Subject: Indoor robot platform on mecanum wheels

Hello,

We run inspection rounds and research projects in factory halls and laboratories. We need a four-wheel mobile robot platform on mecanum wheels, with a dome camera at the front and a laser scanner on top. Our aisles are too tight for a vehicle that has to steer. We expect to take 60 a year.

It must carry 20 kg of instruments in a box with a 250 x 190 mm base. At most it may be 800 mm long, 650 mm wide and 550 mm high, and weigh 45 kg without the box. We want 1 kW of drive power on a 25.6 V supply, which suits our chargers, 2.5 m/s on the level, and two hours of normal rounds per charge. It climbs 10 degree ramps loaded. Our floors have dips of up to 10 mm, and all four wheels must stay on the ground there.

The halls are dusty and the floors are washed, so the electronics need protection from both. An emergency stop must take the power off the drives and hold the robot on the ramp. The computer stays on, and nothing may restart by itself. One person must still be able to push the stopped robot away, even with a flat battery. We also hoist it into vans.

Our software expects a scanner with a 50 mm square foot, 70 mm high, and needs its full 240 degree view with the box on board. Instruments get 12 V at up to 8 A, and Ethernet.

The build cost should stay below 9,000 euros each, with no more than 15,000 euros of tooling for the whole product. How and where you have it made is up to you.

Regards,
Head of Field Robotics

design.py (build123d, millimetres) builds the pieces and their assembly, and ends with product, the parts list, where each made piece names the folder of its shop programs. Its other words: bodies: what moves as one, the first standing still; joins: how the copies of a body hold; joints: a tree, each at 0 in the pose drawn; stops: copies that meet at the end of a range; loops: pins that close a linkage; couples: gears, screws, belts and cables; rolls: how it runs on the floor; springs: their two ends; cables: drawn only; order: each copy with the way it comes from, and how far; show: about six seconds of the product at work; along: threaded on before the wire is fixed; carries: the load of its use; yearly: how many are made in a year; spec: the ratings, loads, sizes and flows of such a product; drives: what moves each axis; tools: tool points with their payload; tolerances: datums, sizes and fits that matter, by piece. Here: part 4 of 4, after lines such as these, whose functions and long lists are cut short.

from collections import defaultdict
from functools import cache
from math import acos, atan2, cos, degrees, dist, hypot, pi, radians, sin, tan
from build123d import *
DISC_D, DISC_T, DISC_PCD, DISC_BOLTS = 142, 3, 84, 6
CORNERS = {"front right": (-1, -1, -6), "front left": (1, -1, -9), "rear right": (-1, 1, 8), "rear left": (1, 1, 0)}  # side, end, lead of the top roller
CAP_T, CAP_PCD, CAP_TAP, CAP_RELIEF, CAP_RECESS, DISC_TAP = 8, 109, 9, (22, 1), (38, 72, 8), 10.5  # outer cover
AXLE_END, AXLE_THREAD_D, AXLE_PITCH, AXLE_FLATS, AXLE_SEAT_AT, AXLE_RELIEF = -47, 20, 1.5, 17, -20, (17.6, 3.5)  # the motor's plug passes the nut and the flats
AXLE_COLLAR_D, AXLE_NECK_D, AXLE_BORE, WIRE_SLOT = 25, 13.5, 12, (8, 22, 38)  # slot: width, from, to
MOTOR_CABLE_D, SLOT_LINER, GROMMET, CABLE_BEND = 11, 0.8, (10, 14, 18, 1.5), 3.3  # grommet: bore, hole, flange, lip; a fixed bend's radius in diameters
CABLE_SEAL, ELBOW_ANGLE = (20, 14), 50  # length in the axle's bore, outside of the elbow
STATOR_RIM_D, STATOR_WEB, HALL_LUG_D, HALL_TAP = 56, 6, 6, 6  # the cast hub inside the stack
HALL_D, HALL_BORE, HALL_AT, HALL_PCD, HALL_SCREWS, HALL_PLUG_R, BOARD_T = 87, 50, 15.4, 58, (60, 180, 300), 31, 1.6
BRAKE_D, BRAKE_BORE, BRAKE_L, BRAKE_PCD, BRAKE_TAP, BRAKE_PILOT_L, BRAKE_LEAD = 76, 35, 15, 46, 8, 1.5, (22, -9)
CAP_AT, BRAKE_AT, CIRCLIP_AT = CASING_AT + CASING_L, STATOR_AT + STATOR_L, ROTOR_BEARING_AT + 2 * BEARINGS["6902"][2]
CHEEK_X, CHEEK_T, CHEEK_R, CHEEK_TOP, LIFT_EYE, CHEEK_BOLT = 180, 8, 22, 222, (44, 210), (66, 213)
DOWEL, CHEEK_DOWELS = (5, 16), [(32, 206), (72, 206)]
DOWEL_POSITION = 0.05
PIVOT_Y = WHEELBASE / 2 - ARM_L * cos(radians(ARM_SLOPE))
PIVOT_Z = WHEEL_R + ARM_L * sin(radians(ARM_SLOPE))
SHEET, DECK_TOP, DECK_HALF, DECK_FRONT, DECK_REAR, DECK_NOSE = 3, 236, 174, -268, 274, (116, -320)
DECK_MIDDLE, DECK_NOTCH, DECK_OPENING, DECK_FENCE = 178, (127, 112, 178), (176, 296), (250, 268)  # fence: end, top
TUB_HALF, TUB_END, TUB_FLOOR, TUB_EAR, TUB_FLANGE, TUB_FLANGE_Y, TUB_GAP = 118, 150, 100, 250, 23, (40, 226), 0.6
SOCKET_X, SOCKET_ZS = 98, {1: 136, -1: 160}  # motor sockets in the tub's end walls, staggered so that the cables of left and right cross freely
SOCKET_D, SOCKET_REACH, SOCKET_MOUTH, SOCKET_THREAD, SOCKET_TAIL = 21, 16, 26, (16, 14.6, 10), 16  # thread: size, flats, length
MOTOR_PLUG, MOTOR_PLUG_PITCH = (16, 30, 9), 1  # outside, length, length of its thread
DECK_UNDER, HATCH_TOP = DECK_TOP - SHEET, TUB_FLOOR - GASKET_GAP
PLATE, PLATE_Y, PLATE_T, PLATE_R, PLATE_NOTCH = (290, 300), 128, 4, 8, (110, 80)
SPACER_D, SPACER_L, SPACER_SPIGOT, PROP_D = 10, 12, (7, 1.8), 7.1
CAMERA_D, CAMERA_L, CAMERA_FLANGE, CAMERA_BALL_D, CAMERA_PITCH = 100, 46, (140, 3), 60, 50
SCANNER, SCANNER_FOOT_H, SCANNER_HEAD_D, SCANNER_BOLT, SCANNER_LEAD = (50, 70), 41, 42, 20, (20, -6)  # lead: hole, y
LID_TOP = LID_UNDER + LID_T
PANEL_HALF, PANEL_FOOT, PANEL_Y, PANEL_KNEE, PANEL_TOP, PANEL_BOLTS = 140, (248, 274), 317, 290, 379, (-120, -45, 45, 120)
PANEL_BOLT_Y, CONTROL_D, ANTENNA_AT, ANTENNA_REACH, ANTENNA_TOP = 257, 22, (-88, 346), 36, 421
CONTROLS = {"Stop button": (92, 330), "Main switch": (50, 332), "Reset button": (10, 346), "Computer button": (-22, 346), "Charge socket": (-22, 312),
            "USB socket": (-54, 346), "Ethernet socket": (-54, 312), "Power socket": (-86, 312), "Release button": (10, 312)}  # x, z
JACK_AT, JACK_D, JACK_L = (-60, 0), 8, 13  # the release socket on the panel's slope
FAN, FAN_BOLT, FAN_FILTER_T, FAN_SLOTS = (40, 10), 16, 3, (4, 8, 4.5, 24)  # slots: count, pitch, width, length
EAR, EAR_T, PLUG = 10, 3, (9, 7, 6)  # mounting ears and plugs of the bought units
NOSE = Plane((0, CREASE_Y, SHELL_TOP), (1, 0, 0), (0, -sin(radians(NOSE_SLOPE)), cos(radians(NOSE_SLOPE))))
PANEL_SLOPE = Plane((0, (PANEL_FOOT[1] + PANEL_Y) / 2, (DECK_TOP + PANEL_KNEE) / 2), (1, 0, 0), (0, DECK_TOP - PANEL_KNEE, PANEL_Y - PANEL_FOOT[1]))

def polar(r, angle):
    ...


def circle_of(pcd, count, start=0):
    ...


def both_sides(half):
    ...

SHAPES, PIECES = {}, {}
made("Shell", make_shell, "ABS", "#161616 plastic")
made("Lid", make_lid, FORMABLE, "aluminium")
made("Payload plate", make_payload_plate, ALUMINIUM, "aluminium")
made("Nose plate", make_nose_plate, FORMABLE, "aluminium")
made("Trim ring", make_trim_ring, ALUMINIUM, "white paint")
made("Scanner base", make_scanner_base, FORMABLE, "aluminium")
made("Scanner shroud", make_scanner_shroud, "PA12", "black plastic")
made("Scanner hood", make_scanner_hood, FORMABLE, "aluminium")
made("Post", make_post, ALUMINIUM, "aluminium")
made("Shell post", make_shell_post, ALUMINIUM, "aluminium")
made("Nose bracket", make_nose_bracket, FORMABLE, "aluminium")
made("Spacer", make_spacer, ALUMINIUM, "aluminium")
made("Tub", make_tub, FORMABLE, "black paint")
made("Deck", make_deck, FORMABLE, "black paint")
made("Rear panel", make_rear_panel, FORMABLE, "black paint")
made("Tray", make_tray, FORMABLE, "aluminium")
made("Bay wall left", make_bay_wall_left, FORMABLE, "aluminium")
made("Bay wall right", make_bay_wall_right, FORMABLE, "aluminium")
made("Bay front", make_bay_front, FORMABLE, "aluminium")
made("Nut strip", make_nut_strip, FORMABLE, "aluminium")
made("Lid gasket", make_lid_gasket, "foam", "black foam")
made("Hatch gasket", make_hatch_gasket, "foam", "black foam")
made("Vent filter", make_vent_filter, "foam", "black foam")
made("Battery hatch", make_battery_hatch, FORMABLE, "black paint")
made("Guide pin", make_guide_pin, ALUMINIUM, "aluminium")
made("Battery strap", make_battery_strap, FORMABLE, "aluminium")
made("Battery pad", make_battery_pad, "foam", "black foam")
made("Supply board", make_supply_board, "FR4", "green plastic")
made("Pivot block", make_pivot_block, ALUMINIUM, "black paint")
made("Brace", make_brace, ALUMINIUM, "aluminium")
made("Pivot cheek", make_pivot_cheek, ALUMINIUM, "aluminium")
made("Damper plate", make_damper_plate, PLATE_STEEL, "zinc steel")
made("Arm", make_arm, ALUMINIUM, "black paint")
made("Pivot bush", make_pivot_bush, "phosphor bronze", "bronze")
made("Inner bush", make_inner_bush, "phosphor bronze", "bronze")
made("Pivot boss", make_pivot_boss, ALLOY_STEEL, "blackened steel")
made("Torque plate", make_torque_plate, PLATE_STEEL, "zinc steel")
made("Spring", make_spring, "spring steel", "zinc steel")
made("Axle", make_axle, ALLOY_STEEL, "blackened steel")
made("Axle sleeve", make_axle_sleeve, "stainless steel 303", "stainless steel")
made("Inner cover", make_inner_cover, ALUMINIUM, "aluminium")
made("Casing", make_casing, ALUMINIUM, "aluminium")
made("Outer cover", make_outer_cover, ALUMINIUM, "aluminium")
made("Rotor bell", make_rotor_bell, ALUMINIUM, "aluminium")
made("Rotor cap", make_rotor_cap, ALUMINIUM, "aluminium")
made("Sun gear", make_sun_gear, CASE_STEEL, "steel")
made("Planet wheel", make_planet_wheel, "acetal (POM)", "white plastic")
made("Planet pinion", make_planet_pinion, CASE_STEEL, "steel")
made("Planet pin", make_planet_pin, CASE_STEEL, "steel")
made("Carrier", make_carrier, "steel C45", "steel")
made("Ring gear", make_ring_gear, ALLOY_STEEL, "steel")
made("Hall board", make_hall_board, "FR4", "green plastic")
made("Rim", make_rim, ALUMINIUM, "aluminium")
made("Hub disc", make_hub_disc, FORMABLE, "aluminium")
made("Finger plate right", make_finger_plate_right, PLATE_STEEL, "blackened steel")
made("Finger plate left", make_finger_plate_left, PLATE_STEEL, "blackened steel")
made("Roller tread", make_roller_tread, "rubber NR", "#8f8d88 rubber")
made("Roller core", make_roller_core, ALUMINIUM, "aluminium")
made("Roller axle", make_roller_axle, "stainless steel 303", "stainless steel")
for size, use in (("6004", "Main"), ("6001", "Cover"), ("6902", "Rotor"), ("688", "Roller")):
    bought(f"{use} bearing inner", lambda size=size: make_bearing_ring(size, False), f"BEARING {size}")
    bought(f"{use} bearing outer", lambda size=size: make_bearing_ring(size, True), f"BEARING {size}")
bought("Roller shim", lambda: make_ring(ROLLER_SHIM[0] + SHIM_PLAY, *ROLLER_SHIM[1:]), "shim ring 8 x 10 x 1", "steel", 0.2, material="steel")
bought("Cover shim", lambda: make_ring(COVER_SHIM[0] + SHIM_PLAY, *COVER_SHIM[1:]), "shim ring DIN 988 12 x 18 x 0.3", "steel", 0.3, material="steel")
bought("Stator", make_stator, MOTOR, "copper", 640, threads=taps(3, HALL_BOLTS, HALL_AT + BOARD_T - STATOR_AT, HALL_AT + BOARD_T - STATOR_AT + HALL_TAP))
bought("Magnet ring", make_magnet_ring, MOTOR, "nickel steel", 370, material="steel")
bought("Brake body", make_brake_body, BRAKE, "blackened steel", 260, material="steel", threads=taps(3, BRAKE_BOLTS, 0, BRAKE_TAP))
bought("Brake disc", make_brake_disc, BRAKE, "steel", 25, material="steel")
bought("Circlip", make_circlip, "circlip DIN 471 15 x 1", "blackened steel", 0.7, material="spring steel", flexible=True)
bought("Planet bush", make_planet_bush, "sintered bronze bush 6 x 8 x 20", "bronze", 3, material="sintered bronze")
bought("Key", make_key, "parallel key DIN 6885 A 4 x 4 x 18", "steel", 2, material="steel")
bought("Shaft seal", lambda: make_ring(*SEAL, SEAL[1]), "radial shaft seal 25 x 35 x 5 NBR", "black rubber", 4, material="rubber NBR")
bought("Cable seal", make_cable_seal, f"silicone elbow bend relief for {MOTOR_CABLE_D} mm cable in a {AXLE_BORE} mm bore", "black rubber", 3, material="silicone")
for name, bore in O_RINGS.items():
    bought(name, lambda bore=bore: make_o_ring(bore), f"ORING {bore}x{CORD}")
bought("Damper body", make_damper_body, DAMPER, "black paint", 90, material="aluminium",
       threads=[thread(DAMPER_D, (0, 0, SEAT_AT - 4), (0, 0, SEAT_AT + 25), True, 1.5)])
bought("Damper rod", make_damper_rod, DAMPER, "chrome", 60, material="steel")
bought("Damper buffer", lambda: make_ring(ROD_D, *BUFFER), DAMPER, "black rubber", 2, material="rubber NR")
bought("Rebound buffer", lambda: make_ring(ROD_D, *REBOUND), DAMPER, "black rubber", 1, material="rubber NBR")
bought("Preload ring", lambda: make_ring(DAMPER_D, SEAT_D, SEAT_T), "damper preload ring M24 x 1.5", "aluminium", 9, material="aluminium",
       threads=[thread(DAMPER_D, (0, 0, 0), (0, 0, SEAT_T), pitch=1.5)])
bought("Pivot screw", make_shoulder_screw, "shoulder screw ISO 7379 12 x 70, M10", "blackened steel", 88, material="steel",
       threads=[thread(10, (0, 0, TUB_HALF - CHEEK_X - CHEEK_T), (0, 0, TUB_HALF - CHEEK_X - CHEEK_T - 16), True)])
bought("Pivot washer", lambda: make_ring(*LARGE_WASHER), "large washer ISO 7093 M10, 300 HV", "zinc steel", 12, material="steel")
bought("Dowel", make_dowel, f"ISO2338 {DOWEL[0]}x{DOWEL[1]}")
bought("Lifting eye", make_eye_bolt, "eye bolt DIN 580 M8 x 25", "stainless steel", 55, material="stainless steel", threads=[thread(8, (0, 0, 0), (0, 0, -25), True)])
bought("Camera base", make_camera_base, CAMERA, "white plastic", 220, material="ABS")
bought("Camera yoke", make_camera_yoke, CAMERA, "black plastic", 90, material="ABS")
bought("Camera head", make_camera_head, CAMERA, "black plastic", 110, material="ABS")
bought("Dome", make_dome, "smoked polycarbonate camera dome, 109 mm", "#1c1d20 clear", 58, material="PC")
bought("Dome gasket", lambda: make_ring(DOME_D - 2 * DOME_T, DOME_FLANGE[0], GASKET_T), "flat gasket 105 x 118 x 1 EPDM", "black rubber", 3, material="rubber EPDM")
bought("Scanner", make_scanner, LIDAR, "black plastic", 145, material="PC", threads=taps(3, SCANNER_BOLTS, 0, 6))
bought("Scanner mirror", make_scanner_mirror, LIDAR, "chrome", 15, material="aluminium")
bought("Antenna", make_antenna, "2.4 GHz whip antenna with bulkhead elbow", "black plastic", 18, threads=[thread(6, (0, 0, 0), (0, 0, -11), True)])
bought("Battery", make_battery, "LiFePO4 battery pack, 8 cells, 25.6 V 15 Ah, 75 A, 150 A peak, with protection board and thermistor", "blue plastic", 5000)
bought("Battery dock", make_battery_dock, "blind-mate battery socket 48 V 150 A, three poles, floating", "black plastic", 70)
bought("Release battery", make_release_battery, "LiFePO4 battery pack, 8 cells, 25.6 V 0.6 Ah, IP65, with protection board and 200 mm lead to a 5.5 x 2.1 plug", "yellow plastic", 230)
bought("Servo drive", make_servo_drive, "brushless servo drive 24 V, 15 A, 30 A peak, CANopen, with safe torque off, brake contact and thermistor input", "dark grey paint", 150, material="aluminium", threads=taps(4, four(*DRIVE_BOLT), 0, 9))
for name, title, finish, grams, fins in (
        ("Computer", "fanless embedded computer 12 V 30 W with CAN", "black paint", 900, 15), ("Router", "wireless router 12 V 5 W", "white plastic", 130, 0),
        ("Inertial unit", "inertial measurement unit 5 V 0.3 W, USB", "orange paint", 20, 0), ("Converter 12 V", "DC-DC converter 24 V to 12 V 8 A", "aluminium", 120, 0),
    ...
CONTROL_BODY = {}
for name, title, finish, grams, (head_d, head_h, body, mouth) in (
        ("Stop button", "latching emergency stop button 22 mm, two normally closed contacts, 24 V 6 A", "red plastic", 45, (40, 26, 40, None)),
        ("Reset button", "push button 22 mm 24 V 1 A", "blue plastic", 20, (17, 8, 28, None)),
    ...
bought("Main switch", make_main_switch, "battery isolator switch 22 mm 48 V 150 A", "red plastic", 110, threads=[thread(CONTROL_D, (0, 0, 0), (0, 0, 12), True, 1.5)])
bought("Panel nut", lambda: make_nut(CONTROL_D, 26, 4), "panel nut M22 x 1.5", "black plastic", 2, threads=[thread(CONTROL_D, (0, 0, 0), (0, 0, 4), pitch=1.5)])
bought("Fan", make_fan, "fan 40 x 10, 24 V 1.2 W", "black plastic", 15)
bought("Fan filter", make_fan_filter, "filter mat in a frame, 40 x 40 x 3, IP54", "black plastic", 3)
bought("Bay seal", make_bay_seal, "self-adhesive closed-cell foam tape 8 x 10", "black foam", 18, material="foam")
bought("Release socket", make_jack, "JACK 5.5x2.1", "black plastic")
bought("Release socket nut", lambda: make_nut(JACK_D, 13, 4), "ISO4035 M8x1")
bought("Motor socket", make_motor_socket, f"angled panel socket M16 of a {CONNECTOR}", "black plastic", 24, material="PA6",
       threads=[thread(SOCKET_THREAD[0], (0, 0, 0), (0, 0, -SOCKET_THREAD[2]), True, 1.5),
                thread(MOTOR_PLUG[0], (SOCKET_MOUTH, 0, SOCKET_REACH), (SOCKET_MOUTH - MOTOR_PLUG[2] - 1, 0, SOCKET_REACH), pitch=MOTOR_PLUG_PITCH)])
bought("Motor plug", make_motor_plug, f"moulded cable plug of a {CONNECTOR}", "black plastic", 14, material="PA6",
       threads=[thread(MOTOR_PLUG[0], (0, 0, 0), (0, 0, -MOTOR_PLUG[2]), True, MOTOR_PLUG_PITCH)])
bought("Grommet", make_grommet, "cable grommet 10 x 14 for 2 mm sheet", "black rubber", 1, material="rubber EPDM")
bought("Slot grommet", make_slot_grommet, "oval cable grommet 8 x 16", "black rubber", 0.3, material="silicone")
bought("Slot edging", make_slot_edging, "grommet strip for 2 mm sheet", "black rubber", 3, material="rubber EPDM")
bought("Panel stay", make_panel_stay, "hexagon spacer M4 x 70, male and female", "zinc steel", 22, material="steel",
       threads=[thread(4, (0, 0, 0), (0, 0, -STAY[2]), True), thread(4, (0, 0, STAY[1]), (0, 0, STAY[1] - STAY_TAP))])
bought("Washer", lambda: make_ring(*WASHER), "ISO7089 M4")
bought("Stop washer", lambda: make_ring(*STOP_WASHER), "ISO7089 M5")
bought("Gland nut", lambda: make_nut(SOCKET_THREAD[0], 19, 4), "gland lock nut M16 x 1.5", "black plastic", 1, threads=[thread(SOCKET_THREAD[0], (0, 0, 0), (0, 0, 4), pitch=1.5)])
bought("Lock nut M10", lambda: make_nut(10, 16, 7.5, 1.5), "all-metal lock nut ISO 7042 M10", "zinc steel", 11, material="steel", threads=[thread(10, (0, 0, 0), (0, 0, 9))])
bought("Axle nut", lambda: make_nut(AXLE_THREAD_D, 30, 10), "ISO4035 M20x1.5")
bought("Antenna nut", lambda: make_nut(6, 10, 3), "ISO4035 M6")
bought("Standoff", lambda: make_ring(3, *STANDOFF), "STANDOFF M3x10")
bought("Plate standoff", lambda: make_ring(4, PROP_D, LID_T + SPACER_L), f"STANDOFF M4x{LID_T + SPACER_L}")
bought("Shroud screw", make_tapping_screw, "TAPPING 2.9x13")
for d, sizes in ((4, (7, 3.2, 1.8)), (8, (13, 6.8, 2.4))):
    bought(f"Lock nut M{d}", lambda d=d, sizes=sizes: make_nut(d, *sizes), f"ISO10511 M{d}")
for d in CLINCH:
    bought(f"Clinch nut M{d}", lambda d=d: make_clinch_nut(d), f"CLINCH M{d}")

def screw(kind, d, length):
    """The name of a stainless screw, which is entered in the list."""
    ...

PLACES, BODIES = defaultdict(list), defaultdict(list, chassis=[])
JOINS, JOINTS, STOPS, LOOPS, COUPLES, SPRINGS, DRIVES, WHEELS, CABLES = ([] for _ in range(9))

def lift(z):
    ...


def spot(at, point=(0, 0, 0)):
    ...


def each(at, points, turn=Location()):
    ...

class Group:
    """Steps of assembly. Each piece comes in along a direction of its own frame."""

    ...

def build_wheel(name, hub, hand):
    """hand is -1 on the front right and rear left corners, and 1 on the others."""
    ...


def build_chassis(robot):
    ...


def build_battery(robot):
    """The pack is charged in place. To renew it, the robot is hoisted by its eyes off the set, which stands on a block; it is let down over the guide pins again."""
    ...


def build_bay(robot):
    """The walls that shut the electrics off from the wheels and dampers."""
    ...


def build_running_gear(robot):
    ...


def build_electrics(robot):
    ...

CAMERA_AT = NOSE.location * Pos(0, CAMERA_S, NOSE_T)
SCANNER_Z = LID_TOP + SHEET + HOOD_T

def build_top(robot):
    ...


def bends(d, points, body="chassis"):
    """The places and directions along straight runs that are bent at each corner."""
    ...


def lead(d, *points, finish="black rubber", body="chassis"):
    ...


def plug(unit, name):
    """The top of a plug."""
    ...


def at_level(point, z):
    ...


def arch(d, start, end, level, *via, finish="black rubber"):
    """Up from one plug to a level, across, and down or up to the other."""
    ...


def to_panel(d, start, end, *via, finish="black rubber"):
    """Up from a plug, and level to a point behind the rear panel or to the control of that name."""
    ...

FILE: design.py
def wire_motor(name, motor, plugged):
    """One drag-chain cable sweeps level from the axle's elbow to its plug on the far side, so that the wheel's travel bends it across its own curve."""
    arm, split_at = f"{name} arm", WIRE_SLOT[1] - 8
    leg = CABLE_BEND * MOTOR_CABLE_D * tan(radians(ELBOW_ANGLE / 2))
    inward, across = polar(leg + 2, ELBOW_ANGLE)
    in_axle = [spot(motor, p) for p in ((0, 0, split_at), (0, 0, AXLE_END - leg), (across, 0, AXLE_END - leg - inward))]
    in_plug = [spot(plugged, (0, 0, z)) for z in (MOTOR_PLUG[1], MOTOR_PLUG[1] / 2)]
    CABLES.append({"d": MOTOR_CABLE_D, "finish": "black rubber", "through": bends(MOTOR_CABLE_D, in_axle, arm) + bends(MOTOR_CABLE_D, in_plug)})
    winding, board = STATOR_RIM_D / 2, (HALL_PLUG_R, 0, HALL_AT + BOARD_T)
    for d, colour, (x, y, z), *onward in ((2.5, "yellow", (-2.9, -1.3, 35.4)), (2.5, "green", (-2.9, 1.3, 35.4)), (2.5, "blue", (-0.4, 0, 33)),  # the phases
                                          (1.4, "white", (0, 2.25, 33)),  # the thermistor
                                          (1.8, "red", (0, -2.25, 33), (13.5, -2.25, 33), (*BRAKE_LEAD, 33), (*BRAKE_LEAD, BRAKE_AT)),  # the brake
                                          (3, "grey", (2.6, 0, 30), (19.5, 0, 30), board)):  # the Hall board
        lead(d, *(spot(motor, p) for p in ((x, y, split_at), (x, y, z), *(onward or [(winding, y, z)]))), finish=f"{colour} plastic", body=arm)


def wire_sockets():
    """Phases and sensors run from each motor socket to the drive beside it. The brakes' pair comes from the release button to the rear sockets, and goes on to the front ones."""
    tail = lambda side, end, x, z=0: (side * (SOCKET_X + x), end * (TUB_END - SOCKET_TAIL), SOCKET_ZS[side] + z)
    for name, (side, end, _) in CORNERS.items():
        for d, way_in, start, reach, level, finish in ((6, "motor", tail(side, end, 1, -3), 28, 223, "orange plastic"), (4, "sensors", tail(side, end, 1, 3), 14, 213, "grey plastic")):
            riser, socket = (start[0], start[1] - end * reach, start[2]), plug(name, way_in)
            lead(d, start, riser, at_level(riser, level), at_level(socket, level), socket, finish=finish)
    button_x, button_z = CONTROLS["Release button"]
    for side, z in SOCKET_ZS.items():
        lead(3, tail(side, 1, -5), tail(side, -1, -5), finish="red plastic")
        y, x, pin = TUB_END - SOCKET_TAIL + 4, side * (DECK_OPENING[0] / 2 - 4), button_x + side * 6
        run = [(x, y), *([(26, y), (26, 235), (pin, 265)] if side > 0 else [(pin, y)]), (pin, PANEL_Y - CONTROL_BODY["Release button"])]
        lead(3, (side * SOCKET_X, y, z + SOCKET_THREAD[1] / 2), (side * SOCKET_X, y, 185), (x, y, 210), *(at_level(p, button_z - 4) for p in run), finish="red plastic")


def wire_chassis():
    red, yellow, grey, blue, board, dock, relay = "red plastic", "yellow plastic", "grey plastic", "blue plastic", "Supply board", "Battery dock", "Safety relay"
    x, z = CONTROLS["Main switch"]
    back = PANEL_Y - SHEET - 30
    arch(8, plug(dock, "plus"), plug("Main fuse", "in"), 305, finish=red)
    to_panel(8, plug("Main fuse", "out"), (x + 11, back, z + 2), (x + 11, back - 40), finish=red)
    to_panel(8, plug("Contactor", "in"), (x - 8, back, z - 11), finish=red)
    arch(8, plug("Contactor", "out"), plug("Fuse block", "plus"), 322, finish=red)
    arch(8, plug(dock, "minus"), plug("Fuse block", "minus"), 356)
    for name, route in zip(CORNERS, ([344], [352, (-24, 20), (40, -30)], [298], [302])):
        arch(8, plug("Fuse block", name), plug(name, "supply"), *route)
    arch(6, plug("Fuse block", "shunt"), plug("Shunt regulator", "in"), 322, (6, 60))
    arch(4, plug(dock, "charge"), plug("Charge fuse", "in"), 290, finish=red)
    to_panel(4, plug("Charge fuse", "out"), "Charge socket", (0, 120), (0, 236), (-22, 262), finish=red)
    to_panel(6, plug("Fuse block", "unswitched"), (x - 11, back, z + 8), (x - 11, back - 20), finish=red)
    arch(5, plug("Fuse block", "board"), plug(board, "in"), 368)
    arch(4, plug(board, "24 V"), plug("Converter 24 V", "in"), 362)
    arch(4, plug("Converter 24 V", "relay"), plug(relay, "supply"), 352)
    jack, (release_x, release_z), release_y = PANEL_SLOPE.location * Pos(*JACK_AT), CONTROLS["Release button"], PANEL_Y - CONTROL_BODY["Release button"]
    start = plug("Converter 24 V", "release")
    lead(3, start, at_level(start, 286), at_level(spot(jack, (-1.6, 0, 36)), 286), spot(jack, (-1.6, 0, JACK_L)), finish=red)
    lead(3, spot(jack, (1.6, 0, JACK_L)), spot(jack, (1.6, 0, 36)), (release_x - 3, 260, release_z + 4), (release_x - 3, release_y, release_z + 4), finish=red)
    to_panel(3, plug("front left", "stop in"), (release_x + 3, release_y, release_z + 4), (26, -60), (26, 235), (release_x + 3, 268), finish=yellow)
    arch(3, plug(relay, "coil"), plug("Contactor", "coil"), 324, finish=yellow)
    arch(3, plug(relay, "computer"), plug("Computer", "stop"), 336, finish=yellow)
    to_panel(4, plug(relay, "stop"), "Stop button", finish=yellow)
    to_panel(3, plug(relay, "reset"), "Reset button", (10, 262), finish=yellow)
    chain = [(plug(relay, "drives"), plug("rear left", "stop in"), 330), (plug("rear left", "stop out"), plug("rear right", "stop out"), 220),
             (plug("rear right", "stop in"), plug("front right", "stop in"), 316), (plug("front right", "stop out"), plug("front left", "stop out"), 220)]
    for run in chain:
        arch(3, *run, finish=yellow)
    arch(4, plug(board, "12 V"), plug("Converter 12 V", "in"), 308, (36, 36), (34, -20))
    arch(3, plug(board, "5 V"), plug("Converter 5 V", "in"), 298, (88, -10), (88, -150))
    arch(2, plug("Converter 24 V", "fan"), spot(PANEL_SLOPE.location, (1 - FAN[0] / 2, 0, SHEET + FAN_FILTER_T + FAN[1])), 282)
    arch(4, plug("Converter 12 V", "computer"), plug("Computer", "supply"), 320)
    arch(3, plug("Converter 12 V", "router"), plug("Router", "supply"), 328, (-76, -60), (-70, 50))
    arch(4, plug("Fuse block", "user"), plug("User converter", "in"), 334, (-62, 110), (-62, -170))
    to_panel(4, plug("User converter", "out"), "Power socket", (-87, -150), (-86, -20))
    supply, signal = (spot(CAMERA_AT, (x, CAMERA_D / 2 - 2 + PLUG[2], 8 - CAMERA_L)) for x in (-8, 8))
    behind = lambda point: Vector(point) + NOSE.y_dir * 30
    level, start = behind(supply).Z, plug("Converter 12 V", "camera")
    lead(3, start, at_level(start, 284), (-32, -150, 284), (-32, behind(supply).Y, level), behind(supply), supply)
    lead(4, plug("Router", "camera"), *(at_level(p, level) for p in (plug("Router", "camera"), (-8, 30))), behind(signal), signal, finish=blue)
    # The scanner's two leads each lie in a loop of 400 under the lid, so that it can be laid beside the hatch
    start, loop = plug("Converter 5 V", "out"), [(-30, -40, 376), (-30, 200, 376), (-3, 200, 376), (-3, SCANNER_LEAD[1], 376)]
    lead(3, start, at_level(start, 286), (0, -156, 286), (0, -118, 318), *loop, at_level(loop[-1], SCANNER_Z))
    arch(3, plug("Computer", "scanner"), (3, SCANNER_LEAD[1], SCANNER_Z), 376, (30, 200), (3, 200), finish=grey)
    arch(3, plug("Computer", "imu"), plug("Inertial unit", "usb"), 316, finish=grey)
    arch(4, plug("Computer", "lan"), plug("Router", "lan"), 320, finish=blue)
    to_panel(3, plug("Computer", "usb"), "USB socket", finish=grey)
    to_panel(2, plug("Computer", "button"), "Computer button", (-36, 66), (-22, 120), finish=grey)
    to_panel(4, plug("Router", "panel"), "Ethernet socket", finish=blue)
    to_panel(3, plug("Router", "antenna"), (ANTENNA_AT[0], PANEL_Y - 11, ANTENNA_AT[1]))
    bus = [(plug("Computer", "can"), plug("front left", "can in"), 324), (plug("front left", "can out"), plug("front right", "can out"), 212),
           (plug("front right", "can in"), plug("rear right", "can in"), 312, (-36, -20), (-36, 90)), (plug("rear right", "can out"), plug("rear left", "can out"), 212)]
    for run in bus:
        arch(3, *run, finish="purple plastic")


def build_robot():
    robot = Group("robot")
    build_chassis(robot)
    hubs = build_running_gear(robot)
    build_bay(robot)
    for name, (side, end, _) in CORNERS.items():
        robot.take(build_wheel(name, hubs[name], -side * end), (side, 0, 0), 110)
        robot.fit(screw("Button", 5, 12), each(hubs[name] * lift(CAP_AT + CAP_T + DISC_T), circle_of(DISC_PCD, DISC_BOLTS, 30)), 14, body=f"{name} wheel")
    build_electrics(robot)
    build_top(robot)
    build_battery(robot)
    wire_sockets()
    wire_chassis()
    return robot.steps


def copies(piece):
    shape = SHAPES[piece]()
    return [at * shape for at in PLACES[piece]]


ORDER = build_robot()

if __name__ == "__main__":
    assembly = Compound(children=[
        *copies("Shell"),  # Shell
        *copies("Lid"),  # Lid
        *copies("Payload plate"),  # Payload plate
        *copies("Nose plate"),  # Nose plate
        *copies("Trim ring"),  # Trim ring
        *copies("Scanner base"),  # Scanner base
        *copies("Scanner shroud"),  # Scanner shroud
        *copies("Scanner hood"),  # Scanner hood
        *copies("Post"),  # Post
        *copies("Shell post"),  # Shell post
        *copies("Nose bracket"),  # Nose bracket
        *copies("Spacer"),  # Spacer
        *copies("Tub"),  # Tub
        *copies("Deck"),  # Deck
        *copies("Rear panel"),  # Rear panel
        *copies("Tray"),  # Tray
        *copies("Bay wall left"),  # Bay wall left
        *copies("Bay wall right"),  # Bay wall right
        *copies("Bay front"),  # Bay front
        *copies("Nut strip"),  # Nut strip
        *copies("Lid gasket"),  # Lid gasket
        *copies("Hatch gasket"),  # Hatch gasket
        *copies("Vent filter"),  # Vent filter
        *copies("Battery hatch"),  # Battery hatch
        *copies("Guide pin"),  # Guide pin
        *copies("Battery strap"),  # Battery strap
        *copies("Battery pad"),  # Battery pad
        *copies("Supply board"),  # Supply board
        *copies("Pivot block"),  # Pivot block
        *copies("Brace"),  # Brace
        *copies("Pivot cheek"),  # Pivot cheek
        *copies("Damper plate"),  # Damper plate
        *copies("Arm"),  # Arm
        *copies("Pivot bush"),  # Pivot bush
        *copies("Inner bush"),  # Inner bush
        *copies("Pivot boss"),  # Pivot boss
        *copies("Torque plate"),  # Torque plate
        *copies("Spring"),  # Spring
        *copies("Axle"),  # Axle
        *copies("Axle sleeve"),  # Axle sleeve
        *copies("Inner cover"),  # Inner cover
        *copies("Casing"),  # Casing
        *copies("Outer cover"),  # Outer cover
        *copies("Rotor bell"),  # Rotor bell
        *copies("Rotor cap"),  # Rotor cap
        *copies("Sun gear"),  # Sun gear
        *copies("Planet wheel"),  # Planet wheel
        *copies("Planet pinion"),  # Planet pinion
        *copies("Planet pin"),  # Planet pin
        *copies("Carrier"),  # Carrier
        *copies("Ring gear"),  # Ring gear
        *copies("Hall board"),  # Hall board
        *copies("Rim"),  # Rim
        *copies("Hub disc"),  # Hub disc
        *copies("Finger plate right"),  # Finger plate right
        *copies("Finger plate left"),  # Finger plate left
        *copies("Roller tread"),  # Roller tread
        *copies("Roller core"),  # Roller core
        *copies("Roller axle"),  # Roller axle
        *copies("Main bearing inner"),  # Main bearing inner
        *copies("Main bearing outer"),  # Main bearing outer
        *copies("Cover bearing inner"),  # Cover bearing inner
        *copies("Cover bearing outer"),  # Cover bearing outer
        *copies("Rotor bearing inner"),  # Rotor bearing inner
        *copies("Rotor bearing outer"),  # Rotor bearing outer
        *copies("Roller bearing inner"),  # Roller bearing inner
        *copies("Roller bearing outer"),  # Roller bearing outer
        *copies("Roller shim"),  # Roller shim
        *copies("Cover shim"),  # Cover shim
        *copies("Stator"),  # Stator
        *copies("Magnet ring"),  # Magnet ring
        *copies("Brake body"),  # Brake body
        *copies("Brake disc"),  # Brake disc
        *copies("Circlip"),  # Circlip
        *copies("Planet bush"),  # Planet bush
        *copies("Key"),  # Key
        *copies("Shaft seal"),  # Shaft seal
        *copies("Cable seal"),  # Cable seal
        *copies("Inner O-ring"),  # Inner O-ring
        *copies("Outer O-ring"),  # Outer O-ring
        *copies("Damper body"),  # Damper body
        *copies("Damper rod"),  # Damper rod
        *copies("Damper buffer"),  # Damper buffer
        *copies("Rebound buffer"),  # Rebound buffer
        *copies("Preload ring"),  # Preload ring
        *copies("Pivot screw"),  # Pivot screw
        *copies("Pivot washer"),  # Pivot washer
        *copies("Dowel"),  # Dowel
        *copies("Lifting eye"),  # Lifting eye
        *copies("Camera base"),  # Camera base
        *copies("Camera yoke"),  # Camera yoke
        *copies("Camera head"),  # Camera head
        *copies("Dome"),  # Dome
        *copies("Dome gasket"),  # Dome gasket
        *copies("Scanner"),  # Scanner
        *copies("Scanner mirror"),  # Scanner mirror
        *copies("Antenna"),  # Antenna
        *copies("Battery"),  # Battery
        *copies("Battery dock"),  # Battery dock
        *copies("Release battery"),  # Release battery
        *copies("Servo drive"),  # Servo drive
        *copies("Computer"),  # Computer
        *copies("Router"),  # Router
        *copies("Inertial unit"),  # Inertial unit
        *copies("Converter 12 V"),  # Converter 12 V
        *copies("Converter 5 V"),  # Converter 5 V
        *copies("Converter 24 V"),  # Converter 24 V
        *copies("User converter"),  # User converter
        *copies("Contactor"),  # Contactor
        *copies("Fuse block"),  # Fuse block
        *copies("Main fuse"),  # Main fuse
        *copies("Charge fuse"),  # Charge fuse
        *copies("Safety relay"),  # Safety relay
        *copies("Shunt regulator"),  # Shunt regulator
        *copies("Stop button"),  # Stop button
        *copies("Reset button"),  # Reset button
        *copies("Release button"),  # Release button
        *copies("Computer button"),  # Computer button
        *copies("Charge socket"),  # Charge socket
        *copies("USB socket"),  # USB socket
        *copies("Ethernet socket"),  # Ethernet socket
        *copies("Power socket"),  # Power socket
        *copies("Main switch"),  # Main switch
        *copies("Panel nut"),  # Panel nut
        *copies("Fan"),  # Fan
        *copies("Fan filter"),  # Fan filter
        *copies("Bay seal"),  # Bay seal
        *copies("Release socket"),  # Release socket
        *copies("Release socket nut"),  # Release socket nut
        *copies("Motor socket"),  # Motor socket
        *copies("Motor plug"),  # Motor plug
        *copies("Grommet"),  # Grommet
        *copies("Slot grommet"),  # Slot grommet
        *copies("Slot edging"),  # Slot edging
        *copies("Panel stay"),  # Panel stay
        *copies("Washer"),  # Washer
        *copies("Stop washer"),  # Stop washer
        *copies("Gland nut"),  # Gland nut
        *copies("Lock nut M10"),  # Lock nut M10
        *copies("Axle nut"),  # Axle nut
        *copies("Antenna nut"),  # Antenna nut
        *copies("Standoff"),  # Standoff
        *copies("Plate standoff"),  # Plate standoff
        *copies("Shroud screw"),  # Shroud screw
        *copies("Lock nut M4"),  # Lock nut M4
        *copies("Lock nut M8"),  # Lock nut M8
        *copies("Clinch nut M4"),  # Clinch nut M4
        *copies("Clinch nut M5"),  # Clinch nut M5
        *copies("Button screw M3x6"),  # Button screw M3x6
        *copies("Button screw M3x8"),  # Button screw M3x8
        *copies("Button screw M3x12"),  # Button screw M3x12
        *copies("Button screw M4x10"),  # Button screw M4x10
        *copies("Button screw M4x12"),  # Button screw M4x12
        *copies("Button screw M4x14"),  # Button screw M4x14
        *copies("Button screw M4x25"),  # Button screw M4x25
        *copies("Button screw M5x10"),  # Button screw M5x10
        *copies("Button screw M5x12"),  # Button screw M5x12
        *copies("Button screw M6x16"),  # Button screw M6x16
        *copies("Button screw M8x30"),  # Button screw M8x30
        *copies("Button screw M8x40"),  # Button screw M8x40
        *copies("Cap screw M3x12"),  # Cap screw M3x12
        *copies("Cap screw M3x16"),  # Cap screw M3x16
        *copies("Cap screw M4x10"),  # Cap screw M4x10
        *copies("Cap screw M4x12"),  # Cap screw M4x12
        *copies("Cap screw M6x20"),  # Cap screw M6x20
        *copies("Cap screw M6x35"),  # Cap screw M6x35
        *copies("Countersunk screw M4x12"),  # Countersunk screw M4x12
        *copies("Countersunk screw M4x25"),  # Countersunk screw M4x25
    ])

product = {
    "name": "Mecanum wheel mobile robot platform",
    "yearly": 60,
    "pieces": PIECES,
    "bodies": BODIES,
    # Screws and plain nuts go in with medium threadlocker; gears, bushes and the seal's lip are greased; neither is listed
    "joins": JOINS,
    "joints": JOINTS,
    "stops": STOPS,
    "loops": LOOPS,
    "couples": COUPLES,
    "springs": SPRINGS,
    "drives": DRIVES,
    "tools": [{"on": "Payload plate-1", "at": [0, PLATE_Y, LID_TOP + SPACER_L + PLATE_T], "payload_kg": 20}],
    "rolls": {"along": [0, -1, 0], "wheels": WHEELS},
    # Battery rail, 25.6 V, 125 A fuse, 16 mm2: battery, dock, main fuse, main switch; from there to the contactor and to the fuse block's unswitched way.
    # Charging, 29.2 V, 10 A fuse and diode beside the dock, 2 x 1 mm2: the charge socket reaches the pack's protection board, and is dead from inside.
    # Drive rail, 25.6 V, 4 x 30 A fuses: contactor, fuse block, one cable of 2 x 4 mm2 to each servo drive (15 A, 30 A at peak); the negative bus returns to the battery.
    # The shunt regulator hangs on the same bus by a 30 A fuse, and takes the braking power when the pack is full or cut off.
    # Board rail, 25.6 V, 10 A fuse: the unswitched way, one cable of 2 x 1 mm2 to the supply board, which fuses the 12 V, 24 V and 5 V converters.
    # Wheel motors: one 11 mm cable through the axle, with three phases of 2.5 mm2, five wires (5 V from the drive) for the Hall board, two for the thermistor and two for the brake.
    # Its 16 mm plug passes bearing, arm, torque plate and axle nut, and locks into a socket on the tub; from there phases and sensors go to the servo drive.
    # 24 V rail, regulated, 2.5 A (1.3 A drawn), 3 A fuse on the supply board: converter; safety relay, contactor coil, four brakes and fan.
    # Stop circuit, 24 V: the safety relay watches both contacts of the stop button and the contactor's mirror contact, and closes only at the reset button.
    # Its contacts feed the contactor's coil and, by a chain from drive to drive, their safe-torque-off inputs; a further contact tells the computer, which stays on.
    # Brake line, 24 V, 1 A: the chain runs through the four drives' brake contacts in series, then through the release button's rest contact to the four motor sockets.
    # Held in, the release button feeds the brakes from the 24 V rail past relay and drives, so that the stopped robot can be pushed.
    # With a dead pack or fuse, the release battery (25.6 V, 0.6 Ah) is plugged into the release socket, whose break contact parts it from the rail.
    # Stopped, switched off or with a flat pack, the brakes close with 25 N m a wheel. The downhill pair alone holds the laden robot for as long as the rollers grip, about 30 degrees;
    # a laden stop from 3 m/s down 10 degrees puts about 200 J into the hardest worked brake.
    # 12 V rail, 8 A (3.4 A drawn): supply board, converter; computer, router and camera (with its pan and tilt motors).
    # User rail, 12 V, 10 A: the unswitched way, a 7.5 A fuse, a converter of its own that limits the current, 2 x 1.5 mm2; the power socket alone.
    # 5 V rail, 3 A: supply board, converter; scanner (with its mirror motor).
    # Signals: CAN from the computer through the four drives; USB to scanner, inertial unit and panel; Ethernet from the router to computer, camera and panel; coax to the antenna.
    "cables": CABLES,
    "tolerances": {
        "Pivot cheek": {"general": "ISO 2768-mK", "datums": [[0, -CHEEK_R / 2, 0], [0, 0, CHEEK_T / 2]],
                        "features": [{"at": [y - PIVOT_Y, z - PIVOT_Z, CHEEK_T / 2], "position": DOWEL_POSITION} for y, z in CHEEK_DOWELS]},
        "Pivot block": {"general": "ISO 2768-mK", "datums": [[(CHEEK_X - TUB_HALF) / 2, 0, -CHEEK_T], [(CHEEK_X - TUB_HALF) / 2 - CHEEK_T, 0, 0]],
                        "features": [{"at": [(CHEEK_X - TUB_HALF - DOWEL[1] + CHEEK_T) / 2, y, z - DECK_UNDER], "position": DOWEL_POSITION} for y, z in both_sides(CHEEK_DOWELS)]}},
    "order": ORDER,
    "show": [{"move": {"roll": 800, "scanner mirror": 1440}, "seconds": 2},
             {"move": {"camera pan": 90, "camera tilt": 25, "scanner mirror": 2160}, "seconds": 1},
             {"move": {"camera pan": -90, "camera tilt": -25, "scanner mirror": 3240}, "seconds": 1.5},
             {"move": {"roll": 0, "camera pan": 0, "camera tilt": 0, "scanner mirror": 4680}, "seconds": 2}],
    "carries": [{"on": ["Payload plate-1"], "newtons": 200}],
    # the electrics lie in a closed bay with gaskets and filtered vents.
    # The seams of tub, pivot blocks, deck, bay and nose plate get a bead of polyurethane sealer, which is not drawn
    "spec": {"grams": 45000, "volts": 25.6, "watts": 1000},
}
